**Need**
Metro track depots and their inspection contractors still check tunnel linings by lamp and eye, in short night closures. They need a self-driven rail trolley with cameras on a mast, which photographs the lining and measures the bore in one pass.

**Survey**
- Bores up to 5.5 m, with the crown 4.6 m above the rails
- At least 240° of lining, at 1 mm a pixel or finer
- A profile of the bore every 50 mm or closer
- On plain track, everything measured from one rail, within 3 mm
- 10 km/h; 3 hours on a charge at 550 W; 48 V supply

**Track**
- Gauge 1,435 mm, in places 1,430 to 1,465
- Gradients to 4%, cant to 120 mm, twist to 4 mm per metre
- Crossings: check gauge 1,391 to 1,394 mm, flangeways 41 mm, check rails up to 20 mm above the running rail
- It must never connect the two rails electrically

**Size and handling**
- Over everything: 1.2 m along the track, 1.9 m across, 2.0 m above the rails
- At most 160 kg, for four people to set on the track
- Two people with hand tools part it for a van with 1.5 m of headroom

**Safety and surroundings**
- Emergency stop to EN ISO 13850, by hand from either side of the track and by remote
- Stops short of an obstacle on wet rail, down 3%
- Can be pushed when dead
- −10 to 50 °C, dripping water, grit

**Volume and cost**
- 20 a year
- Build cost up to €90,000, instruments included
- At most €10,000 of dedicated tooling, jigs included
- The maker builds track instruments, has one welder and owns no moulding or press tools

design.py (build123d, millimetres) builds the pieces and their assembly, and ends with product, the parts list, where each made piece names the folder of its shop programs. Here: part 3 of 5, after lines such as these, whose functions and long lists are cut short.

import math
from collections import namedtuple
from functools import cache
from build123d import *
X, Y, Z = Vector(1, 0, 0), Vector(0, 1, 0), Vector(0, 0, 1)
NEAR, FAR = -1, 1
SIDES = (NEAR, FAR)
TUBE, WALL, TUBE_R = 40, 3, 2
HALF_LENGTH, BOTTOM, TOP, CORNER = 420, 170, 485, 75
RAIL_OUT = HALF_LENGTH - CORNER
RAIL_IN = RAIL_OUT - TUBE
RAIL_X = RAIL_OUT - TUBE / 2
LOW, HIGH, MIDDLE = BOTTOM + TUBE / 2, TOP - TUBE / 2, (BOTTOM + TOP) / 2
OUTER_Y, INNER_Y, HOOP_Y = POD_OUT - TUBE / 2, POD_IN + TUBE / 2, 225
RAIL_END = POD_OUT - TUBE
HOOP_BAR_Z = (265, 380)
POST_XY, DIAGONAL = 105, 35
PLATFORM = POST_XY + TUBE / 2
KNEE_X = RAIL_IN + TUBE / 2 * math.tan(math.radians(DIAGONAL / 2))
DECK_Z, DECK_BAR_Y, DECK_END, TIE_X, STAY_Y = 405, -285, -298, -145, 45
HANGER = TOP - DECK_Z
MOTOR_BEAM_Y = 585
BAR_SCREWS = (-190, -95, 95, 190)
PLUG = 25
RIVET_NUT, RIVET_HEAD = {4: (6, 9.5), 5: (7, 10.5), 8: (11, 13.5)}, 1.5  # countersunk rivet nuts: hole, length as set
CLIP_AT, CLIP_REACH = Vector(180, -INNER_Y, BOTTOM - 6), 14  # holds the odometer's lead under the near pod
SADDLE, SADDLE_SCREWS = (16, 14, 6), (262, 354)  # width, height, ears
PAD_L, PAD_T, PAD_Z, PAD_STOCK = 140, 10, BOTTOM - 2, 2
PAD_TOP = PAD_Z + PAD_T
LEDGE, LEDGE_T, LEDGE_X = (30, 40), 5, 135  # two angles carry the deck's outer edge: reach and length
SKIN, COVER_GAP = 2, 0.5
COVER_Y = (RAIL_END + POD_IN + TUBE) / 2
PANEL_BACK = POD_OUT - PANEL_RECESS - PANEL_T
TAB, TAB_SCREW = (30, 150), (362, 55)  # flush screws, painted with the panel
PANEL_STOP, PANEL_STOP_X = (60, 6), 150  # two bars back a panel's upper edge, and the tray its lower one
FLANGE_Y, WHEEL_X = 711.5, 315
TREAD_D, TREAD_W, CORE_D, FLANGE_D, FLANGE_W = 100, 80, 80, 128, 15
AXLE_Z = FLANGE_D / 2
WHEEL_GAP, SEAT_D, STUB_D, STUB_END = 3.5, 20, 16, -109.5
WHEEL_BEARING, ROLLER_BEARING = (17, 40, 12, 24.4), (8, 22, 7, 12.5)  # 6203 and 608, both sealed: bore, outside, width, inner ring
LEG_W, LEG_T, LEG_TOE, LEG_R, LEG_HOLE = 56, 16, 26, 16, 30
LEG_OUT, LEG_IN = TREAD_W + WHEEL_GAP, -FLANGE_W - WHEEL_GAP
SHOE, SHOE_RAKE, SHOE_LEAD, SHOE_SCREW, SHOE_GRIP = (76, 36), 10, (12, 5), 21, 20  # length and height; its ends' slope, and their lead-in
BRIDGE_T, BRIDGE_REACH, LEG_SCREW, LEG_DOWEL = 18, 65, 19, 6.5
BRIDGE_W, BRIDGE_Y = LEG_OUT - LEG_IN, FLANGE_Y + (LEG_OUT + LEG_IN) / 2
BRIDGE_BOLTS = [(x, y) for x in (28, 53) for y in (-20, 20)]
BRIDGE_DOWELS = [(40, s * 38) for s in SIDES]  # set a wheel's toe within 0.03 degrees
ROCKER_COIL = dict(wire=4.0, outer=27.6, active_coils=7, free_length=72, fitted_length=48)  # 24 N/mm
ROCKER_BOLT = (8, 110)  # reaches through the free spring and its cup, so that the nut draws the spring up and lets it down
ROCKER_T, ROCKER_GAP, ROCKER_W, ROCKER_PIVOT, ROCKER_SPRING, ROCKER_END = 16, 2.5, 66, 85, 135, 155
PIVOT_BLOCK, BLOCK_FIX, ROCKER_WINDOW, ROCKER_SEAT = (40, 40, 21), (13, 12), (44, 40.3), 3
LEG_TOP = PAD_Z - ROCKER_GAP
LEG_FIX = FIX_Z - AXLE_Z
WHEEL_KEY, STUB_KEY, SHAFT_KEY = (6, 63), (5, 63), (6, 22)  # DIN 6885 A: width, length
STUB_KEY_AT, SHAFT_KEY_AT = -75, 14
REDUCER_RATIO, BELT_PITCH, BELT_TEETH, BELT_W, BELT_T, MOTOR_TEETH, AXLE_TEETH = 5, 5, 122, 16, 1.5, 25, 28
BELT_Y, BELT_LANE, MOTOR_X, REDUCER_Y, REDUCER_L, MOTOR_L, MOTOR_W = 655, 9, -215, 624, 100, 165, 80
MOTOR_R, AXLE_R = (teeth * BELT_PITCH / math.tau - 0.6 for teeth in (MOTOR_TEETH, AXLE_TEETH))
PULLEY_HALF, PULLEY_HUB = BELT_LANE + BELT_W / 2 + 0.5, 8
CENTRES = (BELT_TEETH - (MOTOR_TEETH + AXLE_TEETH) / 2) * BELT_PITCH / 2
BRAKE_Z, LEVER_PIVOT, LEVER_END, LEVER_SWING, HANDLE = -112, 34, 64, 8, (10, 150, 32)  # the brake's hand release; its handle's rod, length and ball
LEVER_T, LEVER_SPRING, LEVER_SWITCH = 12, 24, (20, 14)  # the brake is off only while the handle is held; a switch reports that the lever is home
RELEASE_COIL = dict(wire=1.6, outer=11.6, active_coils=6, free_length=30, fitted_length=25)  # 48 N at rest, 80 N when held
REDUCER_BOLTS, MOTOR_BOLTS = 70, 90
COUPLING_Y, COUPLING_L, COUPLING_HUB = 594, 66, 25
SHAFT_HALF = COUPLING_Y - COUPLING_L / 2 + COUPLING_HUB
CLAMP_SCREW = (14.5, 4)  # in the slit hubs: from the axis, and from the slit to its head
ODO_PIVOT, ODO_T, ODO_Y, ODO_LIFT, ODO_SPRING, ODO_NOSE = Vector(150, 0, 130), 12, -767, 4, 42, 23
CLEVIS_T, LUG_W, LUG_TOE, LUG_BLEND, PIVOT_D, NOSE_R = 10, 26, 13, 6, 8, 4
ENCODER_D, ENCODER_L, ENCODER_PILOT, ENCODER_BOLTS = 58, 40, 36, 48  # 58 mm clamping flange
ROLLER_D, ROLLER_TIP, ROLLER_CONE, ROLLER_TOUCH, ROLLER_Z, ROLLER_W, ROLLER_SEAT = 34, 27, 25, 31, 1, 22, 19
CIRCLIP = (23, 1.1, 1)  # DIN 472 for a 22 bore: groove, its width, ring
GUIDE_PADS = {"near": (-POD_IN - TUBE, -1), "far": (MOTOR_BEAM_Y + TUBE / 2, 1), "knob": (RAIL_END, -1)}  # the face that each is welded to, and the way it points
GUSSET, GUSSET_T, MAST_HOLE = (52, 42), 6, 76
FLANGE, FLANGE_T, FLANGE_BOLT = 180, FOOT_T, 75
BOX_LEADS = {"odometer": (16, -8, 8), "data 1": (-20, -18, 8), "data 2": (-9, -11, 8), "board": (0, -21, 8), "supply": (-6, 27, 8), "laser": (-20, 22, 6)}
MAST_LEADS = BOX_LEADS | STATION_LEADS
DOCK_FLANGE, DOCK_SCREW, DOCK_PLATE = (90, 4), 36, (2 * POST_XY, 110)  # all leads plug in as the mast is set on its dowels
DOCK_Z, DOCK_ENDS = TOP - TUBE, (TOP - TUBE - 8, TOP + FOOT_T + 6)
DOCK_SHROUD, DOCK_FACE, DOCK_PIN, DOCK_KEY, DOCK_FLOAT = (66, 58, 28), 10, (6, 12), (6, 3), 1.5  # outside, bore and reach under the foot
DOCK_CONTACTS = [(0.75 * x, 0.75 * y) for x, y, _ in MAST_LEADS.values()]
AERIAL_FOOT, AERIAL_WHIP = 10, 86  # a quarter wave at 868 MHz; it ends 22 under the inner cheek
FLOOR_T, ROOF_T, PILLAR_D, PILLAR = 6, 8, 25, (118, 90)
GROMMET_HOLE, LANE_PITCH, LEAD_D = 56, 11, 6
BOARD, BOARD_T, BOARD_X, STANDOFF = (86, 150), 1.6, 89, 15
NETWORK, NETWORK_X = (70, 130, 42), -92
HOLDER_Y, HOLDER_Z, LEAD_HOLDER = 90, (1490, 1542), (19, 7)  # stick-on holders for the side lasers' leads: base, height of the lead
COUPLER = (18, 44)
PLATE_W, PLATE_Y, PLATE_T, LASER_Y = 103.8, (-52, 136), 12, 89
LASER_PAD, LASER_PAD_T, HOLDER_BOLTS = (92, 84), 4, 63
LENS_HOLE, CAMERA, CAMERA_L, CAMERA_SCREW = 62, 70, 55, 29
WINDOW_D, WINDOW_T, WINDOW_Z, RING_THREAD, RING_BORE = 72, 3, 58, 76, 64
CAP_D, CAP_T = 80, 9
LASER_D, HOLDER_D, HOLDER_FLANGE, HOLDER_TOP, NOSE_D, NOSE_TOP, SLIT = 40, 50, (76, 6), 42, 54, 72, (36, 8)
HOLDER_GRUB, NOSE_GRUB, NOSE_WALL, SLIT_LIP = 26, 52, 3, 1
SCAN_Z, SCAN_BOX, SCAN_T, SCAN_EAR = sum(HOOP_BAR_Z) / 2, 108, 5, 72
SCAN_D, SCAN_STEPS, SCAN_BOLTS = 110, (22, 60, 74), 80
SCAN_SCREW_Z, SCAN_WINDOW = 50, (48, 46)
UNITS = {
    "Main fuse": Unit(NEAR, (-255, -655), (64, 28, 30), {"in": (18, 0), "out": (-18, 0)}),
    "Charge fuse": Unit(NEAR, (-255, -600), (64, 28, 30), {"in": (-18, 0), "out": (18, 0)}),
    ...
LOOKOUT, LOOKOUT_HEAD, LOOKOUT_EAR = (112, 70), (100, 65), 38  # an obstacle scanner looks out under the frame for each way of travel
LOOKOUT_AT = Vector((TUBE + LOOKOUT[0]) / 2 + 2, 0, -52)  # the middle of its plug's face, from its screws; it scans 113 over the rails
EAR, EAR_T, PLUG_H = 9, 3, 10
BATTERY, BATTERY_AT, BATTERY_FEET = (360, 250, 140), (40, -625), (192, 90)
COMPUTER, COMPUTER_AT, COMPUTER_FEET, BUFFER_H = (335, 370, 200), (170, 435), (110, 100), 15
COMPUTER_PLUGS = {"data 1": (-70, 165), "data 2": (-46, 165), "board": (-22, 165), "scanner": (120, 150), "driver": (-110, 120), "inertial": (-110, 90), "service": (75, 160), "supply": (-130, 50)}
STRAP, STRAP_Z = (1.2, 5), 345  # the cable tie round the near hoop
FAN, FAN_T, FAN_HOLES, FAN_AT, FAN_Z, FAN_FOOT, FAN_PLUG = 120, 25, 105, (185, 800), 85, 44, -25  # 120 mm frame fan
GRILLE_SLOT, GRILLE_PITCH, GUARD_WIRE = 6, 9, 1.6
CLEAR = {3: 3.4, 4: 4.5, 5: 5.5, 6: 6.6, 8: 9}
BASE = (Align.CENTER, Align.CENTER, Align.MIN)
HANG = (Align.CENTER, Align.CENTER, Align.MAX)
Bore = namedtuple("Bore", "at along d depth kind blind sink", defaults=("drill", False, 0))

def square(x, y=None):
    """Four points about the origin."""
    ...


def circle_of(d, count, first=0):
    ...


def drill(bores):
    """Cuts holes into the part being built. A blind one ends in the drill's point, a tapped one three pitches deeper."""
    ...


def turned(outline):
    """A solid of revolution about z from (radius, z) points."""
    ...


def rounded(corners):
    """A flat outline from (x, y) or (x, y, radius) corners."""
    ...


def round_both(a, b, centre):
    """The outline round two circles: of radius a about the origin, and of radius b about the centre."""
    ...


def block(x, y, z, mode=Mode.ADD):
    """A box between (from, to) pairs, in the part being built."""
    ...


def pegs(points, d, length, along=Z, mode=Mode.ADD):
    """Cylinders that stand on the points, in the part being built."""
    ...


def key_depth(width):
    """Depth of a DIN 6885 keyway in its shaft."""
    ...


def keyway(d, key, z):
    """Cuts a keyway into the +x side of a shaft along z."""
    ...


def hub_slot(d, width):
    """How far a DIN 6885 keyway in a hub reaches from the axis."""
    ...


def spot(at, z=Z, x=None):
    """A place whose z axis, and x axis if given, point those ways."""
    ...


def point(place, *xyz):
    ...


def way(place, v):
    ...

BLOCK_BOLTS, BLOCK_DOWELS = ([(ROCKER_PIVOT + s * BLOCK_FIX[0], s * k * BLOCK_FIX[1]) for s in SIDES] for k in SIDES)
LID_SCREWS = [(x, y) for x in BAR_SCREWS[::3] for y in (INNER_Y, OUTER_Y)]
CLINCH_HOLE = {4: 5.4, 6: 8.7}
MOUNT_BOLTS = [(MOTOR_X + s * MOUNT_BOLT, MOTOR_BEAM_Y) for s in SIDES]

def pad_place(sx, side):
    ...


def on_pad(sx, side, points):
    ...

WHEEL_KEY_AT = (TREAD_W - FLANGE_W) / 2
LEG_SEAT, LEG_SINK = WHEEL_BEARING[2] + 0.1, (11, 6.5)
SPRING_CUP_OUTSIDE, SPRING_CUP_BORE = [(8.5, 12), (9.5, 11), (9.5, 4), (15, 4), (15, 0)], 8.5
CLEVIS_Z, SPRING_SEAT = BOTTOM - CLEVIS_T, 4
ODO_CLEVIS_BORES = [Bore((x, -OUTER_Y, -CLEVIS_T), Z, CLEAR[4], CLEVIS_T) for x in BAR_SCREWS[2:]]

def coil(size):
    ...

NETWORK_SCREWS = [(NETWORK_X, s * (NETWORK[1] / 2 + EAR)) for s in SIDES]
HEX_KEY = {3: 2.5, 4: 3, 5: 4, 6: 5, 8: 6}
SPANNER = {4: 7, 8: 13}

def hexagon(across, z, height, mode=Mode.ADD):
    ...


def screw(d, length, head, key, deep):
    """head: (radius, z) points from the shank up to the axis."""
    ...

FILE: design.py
def make_cap_screw(d, length):
    r = {3: 5.5, 4: 7, 5: 8.5, 6: 10, 8: 13}[d] / 2
    return screw(d, length, [(d / 2, 0), (r, 0), (r, 0.9 * d), (0.9 * r, d), (0, d)], HEX_KEY[d], 0.55 * d)


def make_button_screw(d, length):
    r, h = {3: 5.7, 4: 7.6, 5: 9.5, 6: 10.5, 8: 14}[d] / 2, 0.55 * d
    return screw(d, length, [(d / 2, 0), (r, 0), (r, 0.15 * h), (0.85 * r, 0.55 * h), (0.5 * r, h), (0, h)], {3: 2, 4: 2.5, 5: 3, 6: 4, 8: 5}[d], 0.6 * h)


def make_countersunk_screw(d, length):
    return screw(d, length, [(d / 2, -0.62 * d), (1.12 * d, 0), (0, 0)], {3: 2, 4: 2.5, 6: 4, 8: 5}[d], 0.44 * d)


def make_set_screw(d, length):
    return screw(d, length, [(d / 2, 0), (0, 0)], d / 2, 0.55 * d)


def make_hexagon_bolt(d, length):
    with BuildPart() as part:
        add(turned([(0, -length), (0.42 * d, -length), (d / 2, 0.6 - length), (d / 2, 0), (0, 0)]))
        hexagon(SPANNER[d], 0, 0.66 * d)
    return part.part


def make_lock_nut(d):
    body, height = {4: (3.2, 5), 8: (6.8, 9.2)}[d]
    with BuildPart() as part:
        hexagon(SPANNER[d], 0, body)
        Cylinder(0.44 * SPANNER[d], height, align=BASE)
        Cylinder(d / 2, height, align=BASE, mode=Mode.SUBTRACT)
    return part.part


def ring(bore, outside, height, z=0):
    return turned([(bore / 2, z), (outside / 2, z), (outside / 2, z + height), (bore / 2, z + height)])


WASHER = {5: (5.3, 10, 1), 6: (6.4, 12, 1.6), 8: (8.4, 16, 1.6)}


def make_washer(d):
    return ring(*WASHER[d])


def make_axle_washer():
    return ring(8.4, 24, 2)


def make_dowel(d, length):
    return turned([(0, 0), (d / 2 - 0.5, 0), (d / 2, 0.5), (d / 2, length - 0.5), (d / 2 - 0.5, length), (0, length)])


def make_clinch_nut(d):
    outside, height = {4: (7.9, 2), 6: (11, 4)}[d]
    return turned([(d / 2, -0.9), (CLINCH_HOLE[d] / 2, -0.9), (CLINCH_HOLE[d] / 2, 0), (outside / 2, 0), (outside / 2, height), (d / 2, height)])


def make_rivet_nut(d):
    """As set in a tube's wall, with its bulge behind it."""
    r, length, fold = RIVET_NUT[d][0] / 2, RIVET_NUT[d][1], -WALL - RIVET_HEAD
    return turned([(d / 2 + 0.2, 0), (r + RIVET_HEAD, 0), (r, -RIVET_HEAD), (r, -WALL), (r + 1, -WALL), (r + 1, fold), (r, fold), (r, -length), (d / 2, -length), (d / 2, fold), (d / 2 + 0.2, fold)])


def make_circlip():
    r = CIRCLIP[0] / 2
    with BuildPart() as part:
        with BuildSketch():
            Circle(r)
            with Locations((0.5, 0)):
                Circle(r - 2, mode=Mode.SUBTRACT)
            with PolarLocations(r - 2.1, 2, -24, 96):
                Circle(2)
                Circle(1, mode=Mode.SUBTRACT)
            with Locations((r, 0)):
                Rectangle(8, 3.6, mode=Mode.SUBTRACT)
        extrude(amount=-CIRCLIP[2])
    return part.part


def make_heat_set_insert():
    return ring(4, 5, 8, -8)


def make_clinch_stud():
    return turned([(0, 0), (2, 0), (2, 11.5), (1.5, 12), (0, 12)])


def make_standoff():
    with BuildPart() as part:
        hexagon(5.5, 0, STANDOFF)
        Cylinder(1.5, 5, align=HANG)
        pegs([(0, 0, STANDOFF)], 3, 8, -Z, Mode.SUBTRACT)
    return part.part


def make_inner_ring(size):
    return ring(size[0], size[3], size[2])


def make_outer_ring(size):
    r, w = size[1] / 2, size[2]
    return turned([(size[3] / 2 + 0.05, 0), (r - 0.3, 0), (r, 0.3), (r, w - 0.3), (r - 0.3, w), (size[3] / 2 + 0.05, w)])


def make_pivot_bush():
    return ring(PIVOT_D + 0.04, PIVOT_D + 2, ODO_T)


def make_key(key):
    """Lies along z, from x = 0 outward."""
    with BuildPart() as part:
        with BuildSketch(Plane.YZ):
            SlotOverall(key[1], key[0], rotation=90)
        extrude(amount=key[0])
    return part.part


def grommet(hole, t, leads):
    """Closes a hole in a plate and grips each lead (x, y, diameter). Drawn as squeezed, without the slits for laying the leads in"""
    r = hole / 2
    with BuildPart() as part:
        add(turned([(0, -2), (r + 1, -2), (r + 1, 0), (r, 0), (r, t), (r + 4, t), (r + 4, t + 2), (0, t + 2)]))
        for x, y, d in leads:
            pegs([(x, y, -2)], d, t + 4, mode=Mode.SUBTRACT)
    return part.part


# Lanes of the leads in the roof's grommets, in steps of their pitch
CHEEK_LANES = [(x, y) for x in (-1, 1) for y in (-1, 0, 1)] + [(0, 0)]
ARCH_LANES = [(-1, 0), (0, 0), (1, 0), (0, -1)]


def make_roof_grommet(lanes):
    return grommet(GROMMET_HOLE, ROOF_T, [(x * LANE_PITCH, y * LANE_PITCH, LEAD_D) for x, y in lanes])


def make_mast_grommet():
    return grommet(MAST_HOLE, FLANGE_T, BOX_LEADS.values())


def make_lead_holder():
    """Its base lies on z = 0, and its lead runs along x."""
    size, height = LEAD_HOLDER
    with BuildPart() as part:
        Box(size, size, SKIN, align=BASE)
        Box(8, LEAD_D + 2 * SKIN, height, align=BASE)
        pegs([(-4, 0, height)], LEAD_D + 2 * SKIN, 8, X)
        pegs([(-4, 0, height)], LEAD_D, 8, X, Mode.SUBTRACT)
    return part.part


def make_lead_coupler():
    """Plug and socket in a lead that runs along z."""
    r, half = COUPLER[0] / 2, COUPLER[1] / 2
    side = [(0, half), (r - 3, half), (r, half - 8), (r, 1), (r - 1, 1)]
    return turned(side + [(x, -z) for x, z in side[::-1]])


def make_cable_clip():
    """About its lead, which runs along y; its tab lies under the frame."""
    rise = BOTTOM - CLIP_AT.Z
    with BuildPart() as part:
        Cylinder(rise, 12, rotation=(90, 0, 0))
        block((-CLIP_REACH - 6, 0), (-6, 6), (rise - SKIN, rise))
        Cylinder(MAST_LEADS["odometer"][2] / 2, 12, rotation=(90, 0, 0), mode=Mode.SUBTRACT)
        drill([Bore((-CLIP_REACH, 0, rise), -Z, CLEAR[4], SKIN)])
    return part.part


def make_lens_seal():
    with BuildPart() as part:
        Torus(33, 1)
    return part.part


# ---------------------------------------------------------------- Bought drive parts
def keyed_bore(d, width, z):
    pegs([(0, 0, z[0])], d, z[1] - z[0], mode=Mode.SUBTRACT)
    block((0, hub_slot(d, width)), (-width / 2, width / 2), z, Mode.SUBTRACT)


def pulley(teeth, r, bore, width, flanged):
    """AT5 pulley about the belts' middle, with a hub and set screw on the -z side."""
    with BuildPart() as part:
        with BuildSketch():
            Circle(r)
            with PolarLocations(r, teeth):
                add(rounded([(-1.1, -1.35), (0.5, -2.1), (0.5, 2.1), (-1.1, 1.35)]), mode=Mode.SUBTRACT)
        extrude(amount=PULLEY_HALF, both=True)
        if flanged:
            pegs([(0, 0, z) for z in (-PULLEY_HALF - 1, -0.5, PULLEY_HALF)], 2 * r + 6, 1)
        pegs([(0, 0, -PULLEY_HALF)], bore + 14, PULLEY_HUB + 1, -Z)
        keyed_bore(bore, width, (-PULLEY_HALF - 1 - PULLEY_HUB, PULLEY_HALF + 1))
        pegs([(0, 0, -PULLEY_HALF - 1 - PULLEY_HUB / 2)], 4, bore, -X, Mode.SUBTRACT)
    return part.part


def make_motor_pulley():
    """Three flanges keep the two belts in their lanes."""
    return pulley(MOTOR_TEETH, MOTOR_R, SEAT_D, 6, True)


def make_axle_pulley():
    """Without flanges, so that the belts slide on and off sideways once the guard's cover is off."""
    return pulley(AXLE_TEETH, AXLE_R, STUB_D, 5, False)


def make_belt():
    """About the axle's pulley, with the motor's along x."""
    with BuildPart() as part:
        with BuildSketch():
            add(round_both(AXLE_R + BELT_T, MOTOR_R + BELT_T, X * CENTRES))
            add(round_both(AXLE_R, MOTOR_R, X * CENTRES), mode=Mode.SUBTRACT)
        extrude(amount=BELT_W / 2, both=True)
    return part.part


def clamp_tap(z):
    return Bore((-CLAMP_SCREW[0], -0.75, z), -Y, 4, 15, "tap")


def clamp_slit(z):
    """Slits a hub on its -x side between two z, and seats the screw that draws it shut."""
    x, y = CLAMP_SCREW
    block((-21, 0), (-0.75, 0.75), z, Mode.SUBTRACT)
    pegs([(-x, y, sum(z) / 2)], 7.6, 20, Y, Mode.SUBTRACT)
    drill([Bore((-x, y, sum(z) / 2), -Y, CLEAR[4], y), clamp_tap(sum(z) / 2)])


COUPLING_SCREW, SUN_SCREW = COUPLING_L / 2 - 7, 16 - REDUCER_L

def make_coupling():
    """Jaw coupling with an insulating spider and two clamping hubs: the axle enters at +z, the cross shaft at -z."""
    half = COUPLING_L / 2
    with BuildPart() as part:
        Cylinder(20, COUPLING_L)
        add(ring(37, 41, 12, -6), mode=Mode.SUBTRACT)
        keyed_bore(STUB_D, 5, (half - COUPLING_HUB, half))
        keyed_bore(SEAT_D, 6, (-half, COUPLING_HUB - half))
        for s in SIDES:
            clamp_slit((s * half, s * (2 * COUPLING_SCREW - half)))
    return part.part


REDUCER_OUT = BELT_Y + PULLEY_HALF + 1 - REDUCER_Y
REDUCER_TAPS = [Bore((x, y, 0), -Z, 6, 14, "tap") for x, y in circle_of(REDUCER_BOLTS, 4, 45)] + [Bore((x, y, -REDUCER_L), Z, 6, 16, "tap") for x, y in circle_of(MOTOR_BOLTS, 4, 45)]


def make_reducer():
    """Housing of an 80 mm planetary reducer: pilot 60, four M6 on 70; z = 0 is its output face."""
    with BuildPart() as part:
        Cylinder(MOTOR_W / 2, REDUCER_L, align=HANG)
        Cylinder(30, 3, align=BASE)
        with BuildSketch(Plane.XY.offset(-REDUCER_L)):
            RectangleRounded(MOTOR_W, MOTOR_W, 6)
        extrude(amount=38)
        add(turned([(0, 3), (12.55, 3), (12.55, -25), (28, -25), (28, -50), (20.05, -50), (20.05, 3.5 - REDUCER_L), (35, 3.5 - REDUCER_L), (35, -REDUCER_L), (0, -REDUCER_L)]), mode=Mode.SUBTRACT)
        drill(REDUCER_TAPS + [Bore((-CLAMP_SCREW[0], 0, SUN_SCREW), Y, 8, MOTOR_W / 2)])
    return part.part


def make_reducer_output():
    with BuildPart() as part:
        add(turned([(0, -49.9), (27.9, -49.9), (27.9, -25.1), (12.5, -25.1), (12.5, 4), (SEAT_D / 2, 4), (SEAT_D / 2, REDUCER_OUT), (0, REDUCER_OUT)]))
        keyway(SEAT_D, SHAFT_KEY, BELT_Y - REDUCER_Y)
    return part.part


def make_reducer_input():
    """Sun shaft with a slit clamping hub for the motor's 19 mm shaft."""
    with BuildPart() as part:
        add(turned([(0, -50.1), (20, -50.1), (20, 6 - REDUCER_L), (9.5, 6 - REDUCER_L), (9.5, 36 - REDUCER_L), (0, 36 - REDUCER_L)]))
        clamp_slit((SUN_SCREW - 10, SUN_SCREW + 10))
    return part.part


MOTOR_PLUGS = {"motor": -75, "brake": BRAKE_Z, "encoder": -148}
LEVER_HOME = BRAKE_Z + LEVER_T / 2 + 0.02
RELEASE_PLUG = Vector(MOTOR_W / 2 + LEVER_SWITCH[0] / 2, 8 + PLUG_H, LEVER_HOME + LEVER_SWITCH[1] / 2)
RELEASE_SEAT = Vector(LEVER_PIVOT + LEVER_SPRING, 0, BRAKE_Z - LEVER_T / 2 - RELEASE_COIL["fitted_length"])


def make_servo_motor():
    """80 mm flange, pilot 70, bolt circle 90; stator, brake and encoder cover in a row behind z = 0.
    The hand release rests on its switch; across from that stands the seat of its spring, whose pin ends the swing."""
    swing, pin = math.radians(LEVER_SWING), 8
    stop = BRAKE_Z - LEVER_T / 2 / math.cos(swing) - (LEVER_SPRING + pin / 2) * math.tan(swing)
    with BuildPart() as part:
        with BuildSketch():
            RectangleRounded(MOTOR_W, MOTOR_W, 6)
        extrude(amount=-8)
        with BuildSketch() as body:
            Rectangle(MOTOR_W, MOTOR_W)
            with Locations(*square(MOTOR_W / 2)):
                RectangleRounded(30, 30, 6, mode=Mode.SUBTRACT)
        extrude(amount=-130)
        Cylinder(35, MOTOR_L, align=HANG)
        Cylinder(35, 3, align=BASE)
        pegs([(0, 30, z) for z in MOTOR_PLUGS.values()], 16, 10 + PLUG_H, Y)
        add(turned([(0, 3), (10.05, 3), (10.05, -18), (22.5, -18), (22.5, -92), (10.05, -92), (10.05, -150.1), (0, -150.1)]), mode=Mode.SUBTRACT)
        drill([Bore((x, y, 0), -Z, CLEAR[6], 8) for x, y in circle_of(MOTOR_BOLTS, 4, 45)])
        block((LEVER_PIVOT - 8, MOTOR_W), (-8.05, 8.05), (BRAKE_Z - 8, BRAKE_Z + 8), Mode.SUBTRACT)
        block((MOTOR_W / 2, MOTOR_W / 2 + LEVER_SWITCH[0]), (-8, 8), (LEVER_HOME, LEVER_HOME + LEVER_SWITCH[1]))
        pegs([RELEASE_PLUG], 10, PLUG_H, -Y)
        block((30, RELEASE_SEAT.X + 8), (-8, 8), (RELEASE_SEAT.Z - 6, RELEASE_SEAT.Z))
        pegs([RELEASE_SEAT], pin, stop - RELEASE_SEAT.Z)
        pegs([(LEVER_PIVOT, -10, BRAKE_Z)], LEVER_T + 0.1, 20, Y, Mode.SUBTRACT)
    return part.part


LEVER_TAP = Bore((LEVER_END, 0, BRAKE_Z), -X, 8, 16, "tap")


def make_brake_lever():
    """The brake's hand release, in the motor's coordinates. It has no latch: let go, it springs home and the brake closes."""
    with BuildPart() as part:
        block((LEVER_PIVOT, LEVER_END), (-8, 8), (BRAKE_Z - LEVER_T / 2, BRAKE_Z + LEVER_T / 2))
        pegs([(LEVER_PIVOT, -9.95, BRAKE_Z)], LEVER_T, 19.9, Y)
        drill([LEVER_TAP])
    return part.part


def make_release_spring():
    return coil(RELEASE_COIL)


def make_brake_handle():
    d, length, ball = HANDLE
    with BuildPart() as part:
        Cylinder(LEVER_TAP.d / 2, 14, align=HANG)
        Cylinder(d / 2, length + ball / 2, align=BASE)
        with Locations((0, 0, length + ball / 2)):
            Sphere(ball / 2)
    return part.part


def make_motor_rotor():
    return turned([(0, 35), (9.5, 35), (9.5, 3), (10, 3), (10, -18.1), (22, -18.1), (22, -91.9), (10, -91.9), (10, -150), (0, -150)])


ENCODER_TAPS = [Bore((x, y, 0), -Z, 3, 6, "tap") for x, y in circle_of(ENCODER_BOLTS, 3, 60)]


def make_encoder():
    with BuildPart() as part:
        add(turned([(0, -ENCODER_L), (ENCODER_D / 2 - 2, -ENCODER_L), (ENCODER_D / 2, 2 - ENCODER_L), (ENCODER_D / 2, 0), (ENCODER_PILOT / 2, 0), (ENCODER_PILOT / 2, 10), (5.02, 10), (5.02, -10), (12, -10), (12, -14.2), (0, -14.2)]))
        pegs([(-14, 0, -ENCODER_L)], 12, PLUG_H, -Z)
        drill(ENCODER_TAPS)
    return part.part


def make_encoder_shaft():
    with BuildPart() as part:
        add(turned([(0, -14.1), (11.9, -14.1), (11.9, -10.1), (4.99, -10.1), (4.99, 32), (0, 32)]))
        block((4.5, 6), (-5, 5), (16, 32), Mode.SUBTRACT)
    return part.part


# ---------------------------------------------------------------- Bought optics
CAMERA_TAPS = [Bore((x, y, -PLATE_T), -Z, 4, 10, "tap") for x, y in square(CAMERA_SCREW)]
CAMERA_BACK, LASER_BACK = -PLATE_T - CAMERA_L, -72
CAMERA_PORTS = {"data": (-18, 16), "trigger": (18, 16), "heater": (0, 24)}


def make_camera():
    """Finned line-scan camera with an M42 x 1 mount, in the module's coordinates."""
    with BuildPart() as part:
        with BuildSketch(Plane.XY.offset(-PLATE_T)):
            RectangleRounded(CAMERA, CAMERA, 4)
        extrude(amount=-CAMERA_L)
        with Locations((0, 0, CAMERA_BACK + 20)), GridLocations(CAMERA, 7, 2, 8):
            Box(8, 3.5, 40, mode=Mode.SUBTRACT)
        pegs([(*p, CAMERA_BACK) for p in CAMERA_PORTS.values()], 11, 6, -Z)
        pegs([(0, 0, -PLATE_T)], 42, 10, -Z, Mode.SUBTRACT)
        drill(CAMERA_TAPS)
    return part.part


def make_lens():
    return turned([(0, -PLATE_T - 6), (21, -PLATE_T - 6), (21, -PLATE_T), (26, -PLATE_T), (26, 8), (28, 8), (28, 24), (26, 24), (26, 36), (29, 40), (29, 56.5), (26, 56.5), (22, 53), (0, 56)])


def make_window():
    return turned([(0, 0), (WINDOW_D / 2, 0), (WINDOW_D / 2, WINDOW_T), (0, WINDOW_T)])


def make_lens_cap():
    """Pinch cap, taken off before a survey."""
    with BuildPart() as part:
        add(turned([(0, -5), (RING_BORE / 2 - 0.05, -5), (RING_BORE / 2 - 0.05, 0), (CAP_D / 2, 0), (CAP_D / 2, CAP_T - 2), (CAP_D / 2 - 2, CAP_T), (CAP_D / 2 - 6, CAP_T), (CAP_D / 2 - 7, CAP_T - 1), (0, CAP_T - 1)]))
        with BuildSketch(Plane.XY.offset(CAP_T)):
            with PolarLocations(21, 2, 50):
                RectangleRounded(16, 28, 4)
        extrude(amount=-6, mode=Mode.SUBTRACT)
    return part.part


def make_laser():
    """Gives a parallel beam 4 wide; its driver is in the finned rear part."""
    fins = [p for z in range(-64, -20, 8) for p in ((23, z), (20, z), (20, z + 4), (23, z + 4))]
    return turned([(0, LASER_BACK - 6), (5.5, LASER_BACK - 6), (5.5, LASER_BACK), (23, LASER_BACK), *fins, (23, LASER_PAD_T), (LASER_D / 2 - 0.02, LASER_PAD_T), (LASER_D / 2 - 0.02, 65.5), (LASER_D / 2 - 1, 66.5), (0, 66.5)])


def make_line_lens():
    """A cylinder lens on a round foot. It fills the slit, so that the fan starts at the nose's front."""
    length, width = SLIT[0] - SLIT[1] - 0.4, SLIT[1] - 0.4
    with BuildPart() as part:
        Cylinder(LASER_D / 2 - 0.5, 2, align=HANG)
        with BuildSketch(Plane.YZ):
            with BuildLine():
                Polyline((-width / 2, NOSE_WALL - 1), (-width / 2, 0), (width / 2, 0), (width / 2, NOSE_WALL - 1))
                ThreePointArc((width / 2, NOSE_WALL - 1), (0, NOSE_WALL + 0.5), (-width / 2, NOSE_WALL - 1))
            make_face()
        extrude(amount=length / 2, both=True)
    return part.part


HEATER_Y = 50


def make_heater():
    with BuildPart() as part:
        Box(70, 18, 2, align=HANG)
        Cylinder(5, 6, align=HANG)
    return part.part


def make_vent_plug():
    with BuildPart() as part:
        hexagon(10, 0, 4)
        Cylinder(3, 6, align=HANG)
    return part.part


SCAN_TAPS = [Bore((x, y, 0), Z, 5, 10, "tap") for x, y in circle_of(SCAN_BOLTS, 3, 90)]


def make_scanner_base():
    r, top = SCAN_D / 2, SCAN_STEPS[0]
    with BuildPart() as part:
        add(turned([(0, -PLUG_H), (7, -PLUG_H), (7, 0), (r - 2, 0), (r, 2), (r, top), (r - 4, top), (r - 4, top + 3), (20.3, top + 3), (20.3, 6), (0, 6)]))
        drill(SCAN_TAPS)
    return part.part


def make_scanner_window():
    return ring(SCAN_D - 7.9, SCAN_D - 2, SCAN_STEPS[1] - SCAN_STEPS[0], SCAN_STEPS[0])


def make_scanner_cap():
    r, (_, low, top) = SCAN_D / 2, SCAN_STEPS
    return turned([(0, low), (r - 7, low), (r - 7, low - 3), (r - 4, low - 3), (r - 4, low), (r, low), (r, top - 4), (r - 4, top), (30, top), (28, top - 1.5), (0, top - 1.5)])


def make_scanner_rotor():
    # Motor bell and the slanted mirror on it
    with BuildPart() as part:
        add(turned([(0, 6.1), (20.2, 6.1), (20.2, SCAN_STEPS[1] - 2), (0, SCAN_STEPS[1] - 2)]))
        split(bisect_by=Plane((0, 0, 42), z_dir=(-1, 0, -1.3)))
    return part.part


# ---------------------------------------------------------------- Bought electrics
def unit(name, fins=0):
    """A case with two ears and its plugs on top."""
    (w, d, h), plugs = UNITS[name].size, UNITS[name].plugs
    with BuildPart() as part:
        with BuildSketch():
            RectangleRounded(w, d, 3)
        extrude(amount=h)
        Box(w + 4 * EAR, 20, EAR_T, align=BASE)
        if fins:
            with Locations((0, 0, h / 2 + 4)), GridLocations(w / (fins + 1), d, fins, 2):
                Box(w / (fins + 1) / 2, 10, h, mode=Mode.SUBTRACT)
        pegs([(*p, h) for p in plugs.values()], 13, PLUG_H)
        drill([Bore((s * (w / 2 + EAR), 0, EAR_T), -Z, CLEAR[4], EAR_T) for s in SIDES])
    return part.part


def make_main_fuse(): return unit("Main fuse")
def make_bus_block(): return unit("Bus block")
def make_contactor(): return unit("Contactor")
def make_converter_24_v(): return unit("Converter 24 V", 12)
def make_converter_12_v(): return unit("Converter 12 V", 10)
def make_servo_driver(): return unit("Servo driver", 7)
def make_safety_relay(): return unit("Safety relay")
def make_inertial_unit(): return unit("Inertial unit")
def make_fuse_terminal(): return unit("Fuse terminal", 9)
def make_charge_fuse(): return unit("Charge fuse")
def make_braking_resistor(): return unit("Braking resistor", 14)
def make_radio_stop(): return unit("Radio stop")


def make_lookout():
    """Obstacle scanner, head down beside its bar: its bracket bears on the frame at z = 0, and it looks along x, 40 from the head's end."""
    (size, base), (d, head), half = LOOKOUT, LOOKOUT_HEAD, LOOKOUT_EAR + EAR
    with BuildPart() as part:
        with BuildSketch(Plane(LOOKOUT_AT)):
            RectangleRounded(size, size, 8)
        extrude(amount=base)
        block((TUBE_R - TUBE / 2, LOOKOUT_AT.X), (-half, half), (0, EAR_T))
        hood = turned([(0, base), (d / 2 - 10, base), (d / 2, base + head - 8), (d / 2, base + head - 2), (d / 2 - 2, base + head), (0, base + head)])
        with Locations(LOOKOUT_AT):
            add(hood)
        pegs([LOOKOUT_AT], 12, PLUG_H, -Z)
        drill([Bore((0, s * LOOKOUT_EAR, EAR_T), -Z, CLEAR[4], EAR_T) for s in SIDES])
    return part.part


def dock_half(z, body):
    """Flange and body of one half of the docking connector: the flange stands on z, the body between a pair of heights."""
    with BuildPart() as part:
        with BuildSketch(Plane.XY.offset(z)):
            RectangleRounded(DOCK_FLANGE[0], DOCK_FLANGE[0], 6)
        extrude(amount=DOCK_FLANGE[1])
        pegs([(0, 0, body[0])], MAST_HOLE - 0.4, body[1] - body[0])
        drill([Bore((*p, z), Z, CLEAR[4], DOCK_FLANGE[1]) for p in square(DOCK_SCREW)])
    return part.part


def make_mast_plug():
    """Under the mast's foot, where z = 0. Its pins stand inside a shroud with a key."""
    (d, bore, reach), (width, depth), z = DOCK_SHROUD, DOCK_KEY, -DOCK_FLANGE[1]
    with BuildPart() as part:
        add(dock_half(z, (z, DOCK_ENDS[1] - TOP)))
        add(turned([(0, z), (d / 2, z), (d / 2, 2 - reach), (d / 2 - 2, -reach), (bore / 2, -reach), (bore / 2, -DOCK_FACE), (0, -DOCK_FACE)]))
        block((bore / 2 - depth, bore / 2 + 1), (-width / 2, width / 2), (-reach, -DOCK_FACE))
        pegs([(*p, -DOCK_FACE) for p in DOCK_CONTACTS], *DOCK_PIN, -Z)
    return part.part


def make_mast_socket():
    """On the dock plate, where z = 0. Its insert floats, and follows the plug's shroud and key."""
    (d, bore, reach), (width, depth), foot = DOCK_SHROUD, DOCK_KEY, TOP - DOCK_Z
    mouth, face, floor = foot - DOCK_FLANGE[1] - 2, foot - DOCK_FACE - 0.5, foot - reach - 1
    wall, insert = d / 2 + DOCK_FLOAT, bore / 2 - DOCK_FLOAT
    with BuildPart() as part:
        add(dock_half(0, (DOCK_ENDS[0] - DOCK_Z, mouth)))
        add(turned([(0, mouth), (wall, mouth), (wall, floor), (insert, floor), (insert, face - 1), (insert - 1, face), (0, face)]), mode=Mode.SUBTRACT)
        block((insert - depth, bore / 2), (-width / 2 - DOCK_FLOAT, width / 2 + DOCK_FLOAT), (floor, face), Mode.SUBTRACT)
        pegs([(*p, face) for p in DOCK_CONTACTS], *DOCK_PIN, -Z, Mode.SUBTRACT)
    return part.part


BATTERY_POLES = {"plus": (-65, 105), "minus": (65, 105), "charge": (17, 114)}


def make_battery():
    w, d, h = BATTERY
    with BuildPart() as part:
        with BuildSketch():
            RectangleRounded(w, d, 10)
        extrude(amount=h)
        Box(2 * BATTERY_FEET[0] + 24, d - 40, 4, align=BASE)
        block((-70, 70), (-10, 10), (h + 18, h + 26))
        pegs([(s * 62, 0, h) for s in SIDES], 14, 18)
        pegs([(-w / 2, y, z) for y, z in BATTERY_POLES.values()], 18, PLUG_H, -X)
        drill([Bore((x, y, 4), -Z, CLEAR[6] + 0.4, 4) for x, y in square(*BATTERY_FEET)])
    return part.part


COMPUTER_TAPS = [Bore((x, y, 0), Z, 5, 12, "tap") for x, y in square(*COMPUTER_FEET)]
COMPUTER_FACE = 6
FACE_SCREWS = [Vector(x, -COMPUTER[1] / 2, COMPUTER[2] / 2 + z) for x, z in square(COMPUTER[0] / 2 - 8, COMPUTER[2] / 2 - 8)]
COMPUTER_TAPS += [Bore(tuple(p + Y * COMPUTER_FACE), Y, 4, 10, "tap") for p in FACE_SCREWS]


def make_computer():
    w, d, h = COMPUTER
    with BuildPart() as part:
        block((-w / 2, w / 2), (COMPUTER_FACE - d / 2, d / 2), (0, h))
        with Locations((0, d / 2, h / 2)), GridLocations(16, 1, 16, 1):
            Box(7, 6, h - 60, mode=Mode.SUBTRACT)
        drill(COMPUTER_TAPS)
    return part.part


def make_computer_face():
    """The connector panel, with card slots, sockets and the grille of its supply."""
    w, d, h = COMPUTER
    with BuildPart() as part:
        block((-w / 2, w / 2), (-d / 2, COMPUTER_FACE - d / 2), (0, h))
        with BuildSketch(Plane.XZ.offset(d / 2)):
            with Locations((110, 75)), GridLocations(20, 1, 5, 1):
                Rectangle(12, 100)
            with Locations((30, 182)), GridLocations(22, 1, 11, 1):
                Rectangle(15, 10)
            with Locations((10, 135)), GridLocations(18, 16, 4, 2):
                Rectangle(13, 9)
            with Locations((-30, 55)), GridLocations(14, 14, 6, 5):
                Rectangle(10, 10)
        extrude(amount=-COMPUTER_FACE, mode=Mode.SUBTRACT)
        pegs([(x, -d / 2, z) for x, z in COMPUTER_PLUGS.values()], 14, PLUG_H, -Y)
        drill([Bore(tuple(p), Y, CLEAR[4], COMPUTER_FACE) for p in FACE_SCREWS])
    return part.part


def make_buffer():
    return turned([(2.5, 0), (10, 0), (10, BUFFER_H), (2.5, BUFFER_H), (2.5, BUFFER_H + 8), (0, BUFFER_H + 8), (0, 9), (2.5, 9)])


def make_fan():
    with BuildPart() as part:
        with BuildSketch():
            RectangleRounded(FAN, FAN, 6)
            Circle(FAN / 2 - 3, mode=Mode.SUBTRACT)
            with Locations(*square(FAN_HOLES / 2)):
                Circle(CLEAR[4] / 2, mode=Mode.SUBTRACT)
        extrude(amount=FAN_T)
        with Locations((0, 0, FAN_T - 1)), PolarLocations(0, 2, 0, 180):
            Box(FAN - 4, 5, 2)
        pegs([(0, 0, 2)], 42, FAN_T - 2)
        pegs([(FAN / 2, FAN_PLUG, FAN_T / 2)], 10, PLUG_H, X)
        with Locations((0, 0, FAN_T / 2 - 1)), PolarLocations(36, 7):
            Box(34, 22, 1.5, rotation=(40, 0, 0))
    return part.part


def make_fan_guard():
    """Wire rings on two crossed spokes, with an eye at each end."""
    with BuildPart() as part:
        with BuildSketch():
            for r in range(FAN // 2 - 3, 0, -7):
                Circle(r + GUARD_WIRE / 2)
                Circle(r - GUARD_WIRE / 2, mode=Mode.SUBTRACT)
            with PolarLocations(0, 2, 45, 180):
                Rectangle(FAN_HOLES * math.sqrt(2), 2 * GUARD_WIRE)
            with Locations(*square(FAN_HOLES / 2)):
                Circle(CLEAR[4] / 2 + 2)
                Circle(CLEAR[4] / 2, mode=Mode.SUBTRACT)
        extrude(amount=GUARD_WIRE)
    return part.part


def make_cable_tie():
    """Round a post and the odometer's lead, which runs up its inner face."""
    (t, width), a, d = STRAP, TUBE / 2, MAST_LEADS["odometer"][2]
    held = rounded([(a, -a), (a, a), (-a, a), (-a - d, d / 3), (-a - d, -d / 3), (-a, -a)])
    with BuildPart() as part:
        with BuildSketch():
            add(held)
            offset(amount=t)
            with Locations((0, a + 3)):
                Rectangle(8, 6)
            add(held, mode=Mode.SUBTRACT)
        extrude(amount=width)
    return part.part


NETWORK_PORTS = [(-16, y) for y in (-48, -24, 0, 24, 48)] + [(16, y) for y in (-36, -12, 12, 36)]  # eight ports, then the supply


def make_network_switch():
    w, d, h = NETWORK
    with BuildPart() as part:
        Box(w, d, h, align=BASE)
        Box(20, d + 4 * EAR, EAR_T, align=BASE)
        with Locations(*[(*p, h) for p in NETWORK_PORTS]):
            Box(14, 13, PLUG_H, align=BASE)
        drill([Bore((0, y, EAR_T), -Z, CLEAR[4], EAR_T) for x, y in NETWORK_SCREWS])
    return part.part


NECK, CONTACT_L = [(0, -16), (11, -16), (11, 0)], 46  # M22 x 1 through the cover


def make_stop_button():
    return turned(NECK + [(15, 0), (15, 10), (9, 10), (9, 18), (20, 18), (20, 25), (14, 31), (0, 33)])


def make_isolator_knob():
    with BuildPart() as part:
        add(turned(NECK + [(22, 0), (22, 8), (20, 10), (0, 10)]))
        Box(46, 10, 28, align=BASE)
    return part.part


def make_panel_socket():
    return turned(NECK + [(15, 0), (15, 12), (13, 14), (0, 14)])


def make_reset_button():
    return turned(NECK + [(15, 0), (15, 9), (14, 10), (12, 10), (12, 9), (0, 9)])


def make_key_switch():
    with BuildPart() as part:
        add(turned(NECK + [(15, 0), (15, 12), (13, 14), (0, 14)]))
        Box(20, 2.5, 36, align=BASE)
    return part.part


def make_beacon():
    return turned(NECK + [(18, 0), (18, 66), (16, 72), (10, 76), (0, 77)])


def make_aerial():
    tip = AERIAL_FOOT + AERIAL_WHIP
    return turned(NECK + [(16, 0), (16, AERIAL_FOOT), (6, 24), (4, tip - 2), (0, tip)])


def contact_block(size, poles):
    """Nut and contacts of a 22 mm panel device; z = 0 bears on the cover's inside."""
    with BuildPart() as part:
        Cylinder(15, 15, align=HANG)
        block((-size / 2, size / 2), (-size / 2, size / 2), (-CONTACT_L, -15))
        pegs([(x, 0, -CONTACT_L) for x in poles], 12, PLUG_H, -Z)
        Cylinder(11, 15, align=HANG, mode=Mode.SUBTRACT)
    return part.part


def make_button_contacts():
    return contact_block(32, (0,))


LOOP_POLE = 8


def make_loop_contacts():
    """With a second socket, from which the circuit goes on to the next device."""
    return contact_block(32, (-LOOP_POLE, LOOP_POLE))


def make_isolator_body():
    return contact_block(50, (-13, 13))


def make_panel_jack():
    return contact_block(24, (0,))


# ---------------------------------------------------------------- Where each copy stands, and the order in which it is fitted
PLACES, BODIES, JOINS, ORDER, STANDARD = {}, {"frame": []}, [], [], {}
JOINTS, STOPS, SPRINGS = [], [], []
BENCH = [ORDER]


def put(name, place, body="frame"):
    PLACES.setdefault(name, []).append(place)
    copy = f"{name}-{len(PLACES[name])}"
    BODIES.setdefault(body, []).append(copy)
    return copy


def step(copies, come=Z, travel=60, **how):
    BENCH[-1].append({"put": list(copies), **(how or {"from": come, "travel": travel})})


def fit(name, place, come=Z, travel=60, body="frame", **joins):
    """Fits one copy, and joins it to others: weld=[...], press=[...]."""
    copy = put(name, place, body)
    step([copy], come, travel)
    JOINS.extend([copy, other, kind] for kind, others in joins.items() for other in others)
    return copy


def aside():
    """Starts a group that is built on the bench."""
    BENCH.append([])


def mount(name, come=Z, travel=60, **how):
    """Ends that group and fits it."""
    steps = BENCH.pop()
    BENCH[-1].append({"group": name, "steps": steps})
    step(["@" + name], come, travel, **how)


NORMS = {"Cap screw": "ISO4762", "Button screw": "ISO7380", "Countersunk screw": "ISO10642", "Set screw": "ISO4026", "Hexagon bolt": "ISO4017", "Lock nut": "ISO10511", "Washer": "ISO7089", "Clinch nut": "CLINCH"}

PATCH = "nylon patch"  # where liquid thread lock would crack a plastic case


def fasten(kind, size, points, out, body="frame", travel=None, lock="thread lock", finish="zinc steel", **how):
    """Screws, nuts or washers of one size that bear on the points and come from the way out."""
    words = "M" + "x".join(map(str, size))
    name = f"{kind} {words}" + f", {lock}" * (len(size) > 1)
    STANDARD[name] = {"bought": f"{NORMS[kind]} {words}", "finish": finish}
    copies = [put(name, spot(p, out), body) for p in points]
    step(copies, out, travel or (size[1] + 3 if len(size) > 1 else 20), **how)
    return copies


def washered(d, length, points, out, **how):
    """Cap screws on washers, for slots and wide holes."""
    fasten("Washer", (d,), points, out)
    fasten("Cap screw", (d, length), [Vector(p) + out * WASHER[d][2] for p in points], out, **how)


def rivet_nuts(d, points, out, into):
    nuts = [put(f"Rivet nut M{d}", spot(p, out)) for p in points]
    step(nuts, out, 20)
    JOINS.extend([nut, into, "stake"] for nut in nuts)  # upset behind the wall by the setting tool


def clinch(d, points, out, sheet):
    JOINS.extend([nut, sheet, "press"] for nut in fasten("Clinch nut", (d,), points, out))


def dowel(d, length, at, along, into=None, body="frame"):
    """Pressed into a piece, or slid in and left to a set screw."""
    name = f"Dowel {d}x{length}"
    STANDARD[name] = {"bought": f"ISO2338 {d}x{length}"}
    return fit(name, spot(at, along), along, length + 3, body, press=[into] if into else [])


def hinge(name, on, at, axis, **more):
    JOINTS.append({"name": name, "type": "hinge", "on": on, "moves": name, "at": Vector(at), "axis": axis, **more})


def lay(name, centre, along, face=Z, welds=(), come=Z):
    return fit(name, spot(centre, face, along), come, weld=welds)


def pod_name(side):
    return "near" if side == NEAR else "far"


def weld_frame():
    """TIG welded in a jig, from the bottom rails up; the rivet nuts are set after coating. Gives the near hoop's post."""
    rise = math.tan(math.radians(DIAGONAL))
    quarters = [(sx, sy) for sx in SIDES for sy in SIDES]

    def diagonal(name, sx, sy, reach, z, welds):
        centre = (sx * (PLATFORM + reach) / 2, sy * (HOOP_Y - (reach - PLATFORM) / 2 * rise), z)
        return lay(name, centre, Vector(sx, sy * rise, 0), Z * sx * sy, welds)

    def elbow(sx, y, sz, come, welds):
        return fit("Elbow", spot((sx * RAIL_OUT, y, MIDDLE + sz * (TOP - CORNER - MIDDLE)), Y * -sx * sz, X * sx), come, weld=welds)

    rail = {-1: lay("Bottom rail", (-RAIL_X, 0, LOW), Y)}
    low_bar = {NEAR: lay("Sill", (0, -OUTER_Y, LOW), X, -Z, [rail[-1]])}
    rail[1] = lay("Bottom rail", (RAIL_X, 0, LOW), Y, welds=[low_bar[NEAR]])
    low_bar[FAR] = lay("Sill", (0, OUTER_Y, LOW), X, -Z, rail.values())
    cross_bar = {sy: lay("Cross bar", (0, sy * INNER_Y, LOW), X, welds=rail.values()) for sy in SIDES}
    beam = lay("Motor beam", (0, MOTOR_BEAM_Y, LOW), X, welds=rail.values())
    for (face, out), bar in zip(GUIDE_PADS.values(), (cross_bar[NEAR], beam, low_bar[FAR])):
        fit("Guide pad", spot((0, face, PAD_Z), Z, X * out), -Z, weld=[bar])
    post, seat, sensor_bar = {}, {}, {}
    for sx, sy in quarters:
        fit("Rocker pad" if (sx, sy) == (1, FAR) else "Wheel pad", pad_place(sx, sy), -Z, weld=[rail[sx], low_bar[sy]])
        brace = diagonal("Diagonal", sx, sy, RAIL_IN, LOW, [rail[sx]])
        post[sx, sy] = lay("Mast post", (sx * POST_XY, sy * POST_XY, MIDDLE), Z, -X, [brace])
        fit("Post plug", Pos(sx * POST_XY, sy * POST_XY, TOP - PLUG), weld=[post[sx, sy]])
    for s in SIDES:
        lay("Platform bar", (0, s * POST_XY, LOW), X, -Z, welds=[post[-1, s], post[1, s]], come=-Z)
        lay("Platform bar", (0, s * POST_XY, HIGH), X, welds=[post[-1, s], post[1, s]], come=Y * s)
        sensor_bar[s] = lay("Sensor bar", (s * POST_XY, 0, LOW), Y, welds=[post[s, NEAR], post[s, FAR]], come=-Z)
        seat[s] = lay("Dowel bar" if s < 0 else "Slot bar", (s * POST_XY, 0, HIGH), Y, welds=[post[s, NEAR], post[s, FAR]])
    dock = fit("Dock plate", Pos(0, 0, DOCK_Z - WALL), -Z, weld=seat.values())

    upright, shoulder = {}, {}
    for sx, sy in quarters:
        for y in [OUTER_Y, INNER_Y] + [HOOP_Y] * (sx > 0):
            foot = elbow(sx, sy * y, -1, X * sx, [low_bar[sy] if y == OUTER_Y else rail[sx]])
            upright[sx, sy * y] = lay("Ring post", (sx * (HALF_LENGTH - TUBE / 2), sy * y, MIDDLE), Z, X, [foot])
    lay("Deck bar", (0, -INNER_Y, DECK_Z - TUBE / 2), X, welds=[upright[s, -INNER_Y] for s in SIDES])
    for (sx, y), copy in upright.items():
        shoulder[sx, y] = elbow(sx, y, 1, Z, [copy])
    scanner_bars = [lay("Scanner bar", (HALF_LENGTH - TUBE / 2, 0, z), along, X, [upright[1, s * HOOP_Y] for s in SIDES], X) for z, along in zip(HOOP_BAR_Z, (Y, -Y))]

    top_bar = {sy: lay("Ring bar", (0, sy * OUTER_Y, HIGH), X, Y * -sy, [shoulder[s, sy * OUTER_Y] for s in SIDES]) for sy in SIDES}
    long_rail = lay("Long top rail", (-RAIL_X, 0, HIGH), Y, welds=[*top_bar.values(), *(shoulder[-1, s * INNER_Y] for s in SIDES)])
    top_rail = {(-1, sy): long_rail for sy in SIDES}
    for sy in SIDES:
        knee = lay("Hoop knee", ((KNEE_X + RAIL_OUT) / 2, sy * HOOP_Y, HIGH), X, Z * sy, [shoulder[1, sy * HOOP_Y]])
        diagonal("Hoop diagonal", 1, sy, KNEE_X, HIGH, [knee, post[1, sy]])
        top_rail[1, sy] = lay("Short top rail", (RAIL_X, sy * (RAIL_END + HOOP_Y + TUBE / 2) / 2, HIGH), Y, welds=[knee, top_bar[sy], shoulder[1, sy * INNER_Y]])
    diagonal("Diagonal", -1, FAR, RAIL_IN, HIGH, [long_rail, post[-1, FAR]])
    stay_x, deck = -(RAIL_IN + PLATFORM) / 2, DECK_Z - TUBE / 2
    lay("Stay", (stay_x, STAY_Y, HIGH), X, welds=[long_rail, seat[-1]])
    lid_bar = lay("Lid bar", (0, INNER_Y, HIGH), X, welds=[long_rail, top_rail[1, FAR]])

    hangers = [lay("Hanger", (sx * RAIL_X, y, TOP - TUBE - HANGER / 2), Z, X, [top_rail[sx, NEAR]], -Z) for sx, y in ((1, DECK_BAR_Y), (-1, DECK_BAR_Y), (-1, -POST_XY))]
    tie_y = (DECK_BAR_Y - POST_XY) / 2
    lay("Deck tie", (-RAIL_X, tie_y, deck + TUBE), Y, welds=hangers[1:], come=X)
    bars = [lay("Deck rest", (0, DECK_BAR_Y, deck), X, welds=hangers[:2], come=-Y), lay("Stay", (stay_x, -POST_XY, deck), X, welds=[hangers[2], post[-1, NEAR]], come=-Z)]
    lay("Deck tie", (TIE_X, tie_y, deck), Y, welds=bars)

    for s in SIDES:
        fit("Deck ledge", Pos(s * LEDGE_X, -RAIL_END - LEDGE_T, DECK_Z - LEDGE_T), -Z, weld=[top_bar[NEAR]])
    tab = {}
    for sx, sy in quarters:
        tab[sx, sy] = fit("Panel tab", spot((sx * (HALF_LENGTH - TUBE - TAB[0] / 2), sy * (PANEL_BACK - WALL), MIDDLE), Y * sy, X * sx), Y * sy, weld=[upright[sx, sy * OUTER_Y]])
        fit("Panel stop", Pos(sx * PANEL_STOP_X, sy * (PANEL_BACK - PANEL_STOP[1] / 2), TOP - TUBE - PANEL_STOP[1] / 2), Y * sy, weld=[top_bar[sy]])
        fit("Side cover" if sx > 0 else "Control cover", spot((0, sy * COVER_Y, MIDDLE), Y, X * sx), X * sx, 90, weld=[rail[sx], top_rail[sx, sy]])
    fit("Middle cover", spot((0, 0, MIDDLE), Y, -X), -X, 90, weld=[rail[-1], long_rail])

    for s, bar in zip(SIDES, scanner_bars):
        rivet_nuts(4, [(s * POST_XY, k * LOOKOUT_EAR, BOTTOM) for k in SIDES], -Z, sensor_bar[s])
        rivet_nuts(5, [(HALF_LENGTH, k * SCAN_EAR, SCAN_Z + s * SCAN_SCREW_Z) for k in SIDES], X, bar)
        rivet_nuts(4, [(-PLATFORM, s * POST_XY, z) for z in SADDLE_SCREWS], -X, post[-1, s])
    for (sx, sy), copy in tab.items():
        rivet_nuts(4, [(sx * TAB_SCREW[0], sy * PANEL_BACK, MIDDLE + k * TAB_SCREW[1]) for k in SIDES], Y * sy, copy)
    rivet_nuts(4, [(*p, DOCK_Z) for p in square(DOCK_SCREW)], Z, dock)
    for y, bar in ((INNER_Y, lid_bar), (OUTER_Y, top_bar[FAR])):
        rivet_nuts(4, [(*p, TOP) for p in LID_SCREWS if p[1] == y], Z, bar)
    rivet_nuts(4, [(x, -RAIL_END, HIGH) for x in BAR_SCREWS], Y, top_bar[NEAR])
    rivet_nuts(4, [(*b.at[:2], BOTTOM) for b in ODO_CLEVIS_BORES], -Z, low_bar[NEAR])
    rivet_nuts(4, [(CLIP_AT.X - CLIP_REACH, CLIP_AT.Y, BOTTOM)], -Z, cross_bar[NEAR])
    rivet_nuts(8, [(*p, BOTTOM + TUBE) for p in MOUNT_BOLTS], Z, beam)
    return upright[1, -HOOP_Y]


def bearing(size, place, come, travel, inner_body, outer_body):
    name = "Wheel bearing" if size == WHEEL_BEARING else "Roller bearing"
    rings = put(name + " inner ring", place, inner_body), put(name + " outer ring", place, outer_body)
    step(rings, come, travel)
    return rings


def key(size, shaft, d, z, into, body):
    name = f"Key {size[0]}x{size[1]}"
    STANDARD[name] = {"bought": f"parallel key DIN 6885 A {size[0]} x {size[0]} x {size[1]}", "material": "steel C45", "finish": "steel"}
    return fit(name, shaft * Pos(d / 2 - key_depth(size[0]), 0, z), way(shaft, X), 10, body, press=[into])


def axle_place(sx, sy):
    return spot((sx * WHEEL_X, sy * FLANGE_Y, AXLE_Z), Y * sy, Z)


def hang(piece, d, screws, dowels):
    """Dowels and screws from above, through a wheel pad."""
    for p in dowels:
        dowel(5, 20, (*p, PAD_TOP - 20), Z, piece)
    fasten("Cap screw", (d, 25), [(*p, PAD_TOP) for p in screws], Z)


WHEELS, ROCKER = {}, "far rocker"
ROCKER_PLACE = pad_place(1, FAR) * Pos(0, 0, LEG_TOP - ROCKER_T - PAD_Z)
ROCKER_SWING = (-2.2, 1.9)  # 3.3 of drop and 2.8 of rise at the wheel


def fit_shoe(at, body):
    fit("Check shoe", at, -Z, 20, body)
    fasten("Cap screw", (5, 30), [point(at, s * SHOE_SCREW, -SHOE_GRIP, LEG_T / 2) for s in SIDES], -Z, body, 50, lock=PATCH)

def wheel_unit(sx, sy, fork="frame"):
    """Starts a group: a wheel on its live axle, in its fork. Gives the axle and the fork's top."""
    body, out, at = "travel" if sx < 0 else pod_name(sy) + " idler", Y * sy, axle_place(sx, sy)
    label = f"{pod_name(sy)} {'driven' if sx < 0 else 'idle'} wheel"
    aside()
    shaft = fit("Drive axle" if sx < 0 else "Idle axle", at, body=body)
    key(WHEEL_KEY, at, SEAT_D, WHEEL_KEY_AT, shaft, body)
    aside()
    core = fit("Wheel core", at, body=body)
    tyre = fit("Tyre", at, out, 90, body, glue=[core])
    mount(label + " with tyre", out, 120)
    WHEELS[sx, sy] = body, core, tyre
    fit("Wheel spacer", at * Pos(0, 0, TREAD_W), out, 25, body)
    outer = bearing(WHEEL_BEARING, at * Pos(0, 0, LEG_OUT), out, 20, body, fork)
    inner = bearing(WHEEL_BEARING, at * Pos(0, 0, LEG_IN - WHEEL_BEARING[2]), -out, 100, body, fork)
    JOINS.extend([[outer[0], shaft, "press"], [inner[0], shaft, "press"]])
    end = LEG_OUT + WHEEL_BEARING[2]
    fit("Axle washer", at * Pos(0, 0, end), out, 10, body)
    fasten("Hexagon bolt", (8, 20), [point(at, 0, 0, end + 2)], out, body)
    legs = [spot(point(at, 0, 0, z), out * s, X * -sy * s) for z, s in ((LEG_OUT, 1), (LEG_IN, -1))]
    fit("Leg", legs[0], out, 30, fork, press=[outer[1]])
    aside()
    top = fit("Rocker", ROCKER_PLACE, body=fork) if fork == ROCKER else fit("Bridge", pad_place(sx, sy) * Pos(0, 0, -BRIDGE_T))
    for side in legs:
        for s in SIDES:
            dowel(5, 20, point(side, s * LEG_DOWEL, LEG_FIX, -10), way(side, Z), top, fork)
    mount(label + " bridge", path=[out * -12, Z * 40])
    fit("Inner leg", legs[1], -out, 110, fork, press=[inner[1]])
    fit_shoe(legs[1] * Pos(0, -LEG_TOE), fork)
    for side in legs:
        fasten("Cap screw", (6, 25), [point(side, s * LEG_SCREW, LEG_FIX, LEG_T - LEG_SINK[1]) for s in SIDES], way(side, Z), fork)
    if sx < 0:
        key(STUB_KEY, at, STUB_D, STUB_KEY_AT, shaft, body)
    return shaft, top


def fit_fork(sx, sy, come):
    shaft, bridge = wheel_unit(sx, sy)
    mount(f"{pod_name(sy)} {'driven' if sx < 0 else 'idle'} fork", come, 200)
    hang(bridge, 8, on_pad(sx, sy, BRIDGE_BOLTS), on_pad(sx, sy, BRIDGE_DOWELS))
    return shaft


def fit_rocker():
    """Its spring presses with 580 N, which is 340 N at the wheel."""
    _, lever = wheel_unit(1, FAR, ROCKER)
    pivot, seat = point(ROCKER_PLACE, ROCKER_PIVOT, 0, ROCKER_T / 2), point(ROCKER_PLACE, ROCKER_SPRING, 0, ROCKER_SEAT)
    aside()
    pillow = fit("Pivot block", pad_place(1, FAR) * Pos(ROCKER_PIVOT, 0, -PIVOT_BLOCK[2]))
    for s in SIDES:
        fit("Pivot bush", spot(pivot + Y * s * (PIVOT_BLOCK[1] / 2 - ODO_T), Y * s), Y * s, 20, press=[pillow])
    mount("pivot block", Z, 30)
    dowel(PIVOT_D, 65, pivot - Y * 65 / 2, Y, lever, ROCKER)
    mount("far idle fork", -Z, 200)
    hang(pillow, 6, on_pad(1, FAR, BLOCK_BOLTS), on_pad(1, FAR, BLOCK_DOWELS))
    fasten("Hexagon bolt", ROCKER_BOLT, [(seat.X, seat.Y, PAD_TOP)], Z)
    foot = seat - Z * ROCKER_COIL["fitted_length"]
    SPRINGS.append({"copy": fit("Rocker spring", spot(foot), -Z, 70), "from": ["frame", foot], "to": [ROCKER, seat]})
    cup = foot - Z * SPRING_CUP_OUTSIDE[2][1]
    fit("Spring cup", spot(cup), -Z, 30)
    fasten("Lock nut", (8,), [cup], -Z)
    hinge(ROCKER, "frame", pivot, -Y, range=list(ROCKER_SWING), holds_by="load")
    hinge("far idler", ROCKER, (WHEEL_X, BRIDGE_Y, AXLE_Z), Y)
    STOPS.extend({"joint": ROCKER, "at": a, "between": [lever, "Rocker pad-1"]} for a in ROCKER_SWING)


def pulley_on(name, shaft, bore, body, come, travel):
    copy = fit(name, shaft, come, travel, body)
    fasten("Set screw", (4, 6), [point(shaft, -bore / 2 - 6, 0, -PULLEY_HALF - 1 - PULLEY_HUB / 2)], way(shaft, -X), body)
    return copy


GUARD_PLACE = spot((-WHEEL_X, BELT_Y, AXLE_Z), -Y, X)


def clamp_screws(hub, heights, body):
    fasten("Cap screw", (4, 12), [point(hub, -CLAMP_SCREW[0], CLAMP_SCREW[1], z) for z in heights], way(hub, Y), body, 50)


def fit_cross_shaft(far_axle):
    """From the far driven wheel across to the near one."""
    couplings = [spot((-WHEEL_X, s * COUPLING_Y, AXLE_Z), Y * s, Z) for s in (FAR, NEAR)]
    far_coupling = fit("Coupling", couplings[0], -Y, 40, "travel", clamp=[far_axle])
    aside()
    shaft, ends = fit("Cross shaft", spot((-WHEEL_X, 0, AXLE_Z), Y), body="travel"), {}
    for s in SIDES:
        at = spot((-WHEEL_X, s * SHAFT_HALF, AXLE_Z), Y * s, Z)
        ends[s] = fit("Shaft end", at, Y * s, 30, "travel", weld=[shaft])
        key(SHAFT_KEY, at, SEAT_D, -SHAFT_KEY_AT, ends[s], "travel")
    mount("cross shaft", path=[-Y * 40, -Z * 60])
    JOINS.append([far_coupling, ends[FAR], "clamp"])
    near_coupling = fit("Coupling", couplings[1], -Y, 40, "travel", clamp=[ends[NEAR]])
    JOINS.append([near_coupling, fit_fork(-1, NEAR, -Y), "clamp"])
    for hub in couplings:
        clamp_screws(hub, (-COUPLING_SCREW, COUPLING_SCREW), "travel")
    hinge("travel", "frame", (-WHEEL_X, 0, AXLE_Z), Y)


def sprung(name, size, seat, arm):
    """A compression spring between a clevis and its arm."""
    top = Vector(*seat, CLEVIS_Z + SPRING_SEAT)
    foot = top - Z * size["fitted_length"]
    SPRINGS.append({"copy": fit(name, spot(foot), -Z, 60), "from": ["frame", top], "to": [arm, foot]})


def fit_roller(roller, at, on):
    """A guide roller under its insulator; at is the place of its tip."""
    down, seat = way(at, -Z), [at * Pos(0, 0, ROLLER_SEAT - k * ROLLER_BEARING[2]) for k in range(3)]
    fit("Roller spacer", seat[0], down, 20, on)
    aside()
    cone = fit("Guide roller", at, body=roller)
    for place in seat[1:]:
        JOINS.append([bearing(ROLLER_BEARING, place, down, 25, on, roller)[1], cone, "press"])
    fit("Circlip", seat[2], down, 20, roller)
    mount(roller, down, 20)
    fasten("Button screw", (8, 60), [seat[2].position], down, on)
    hinge(roller, on, seat[1].position, -down)
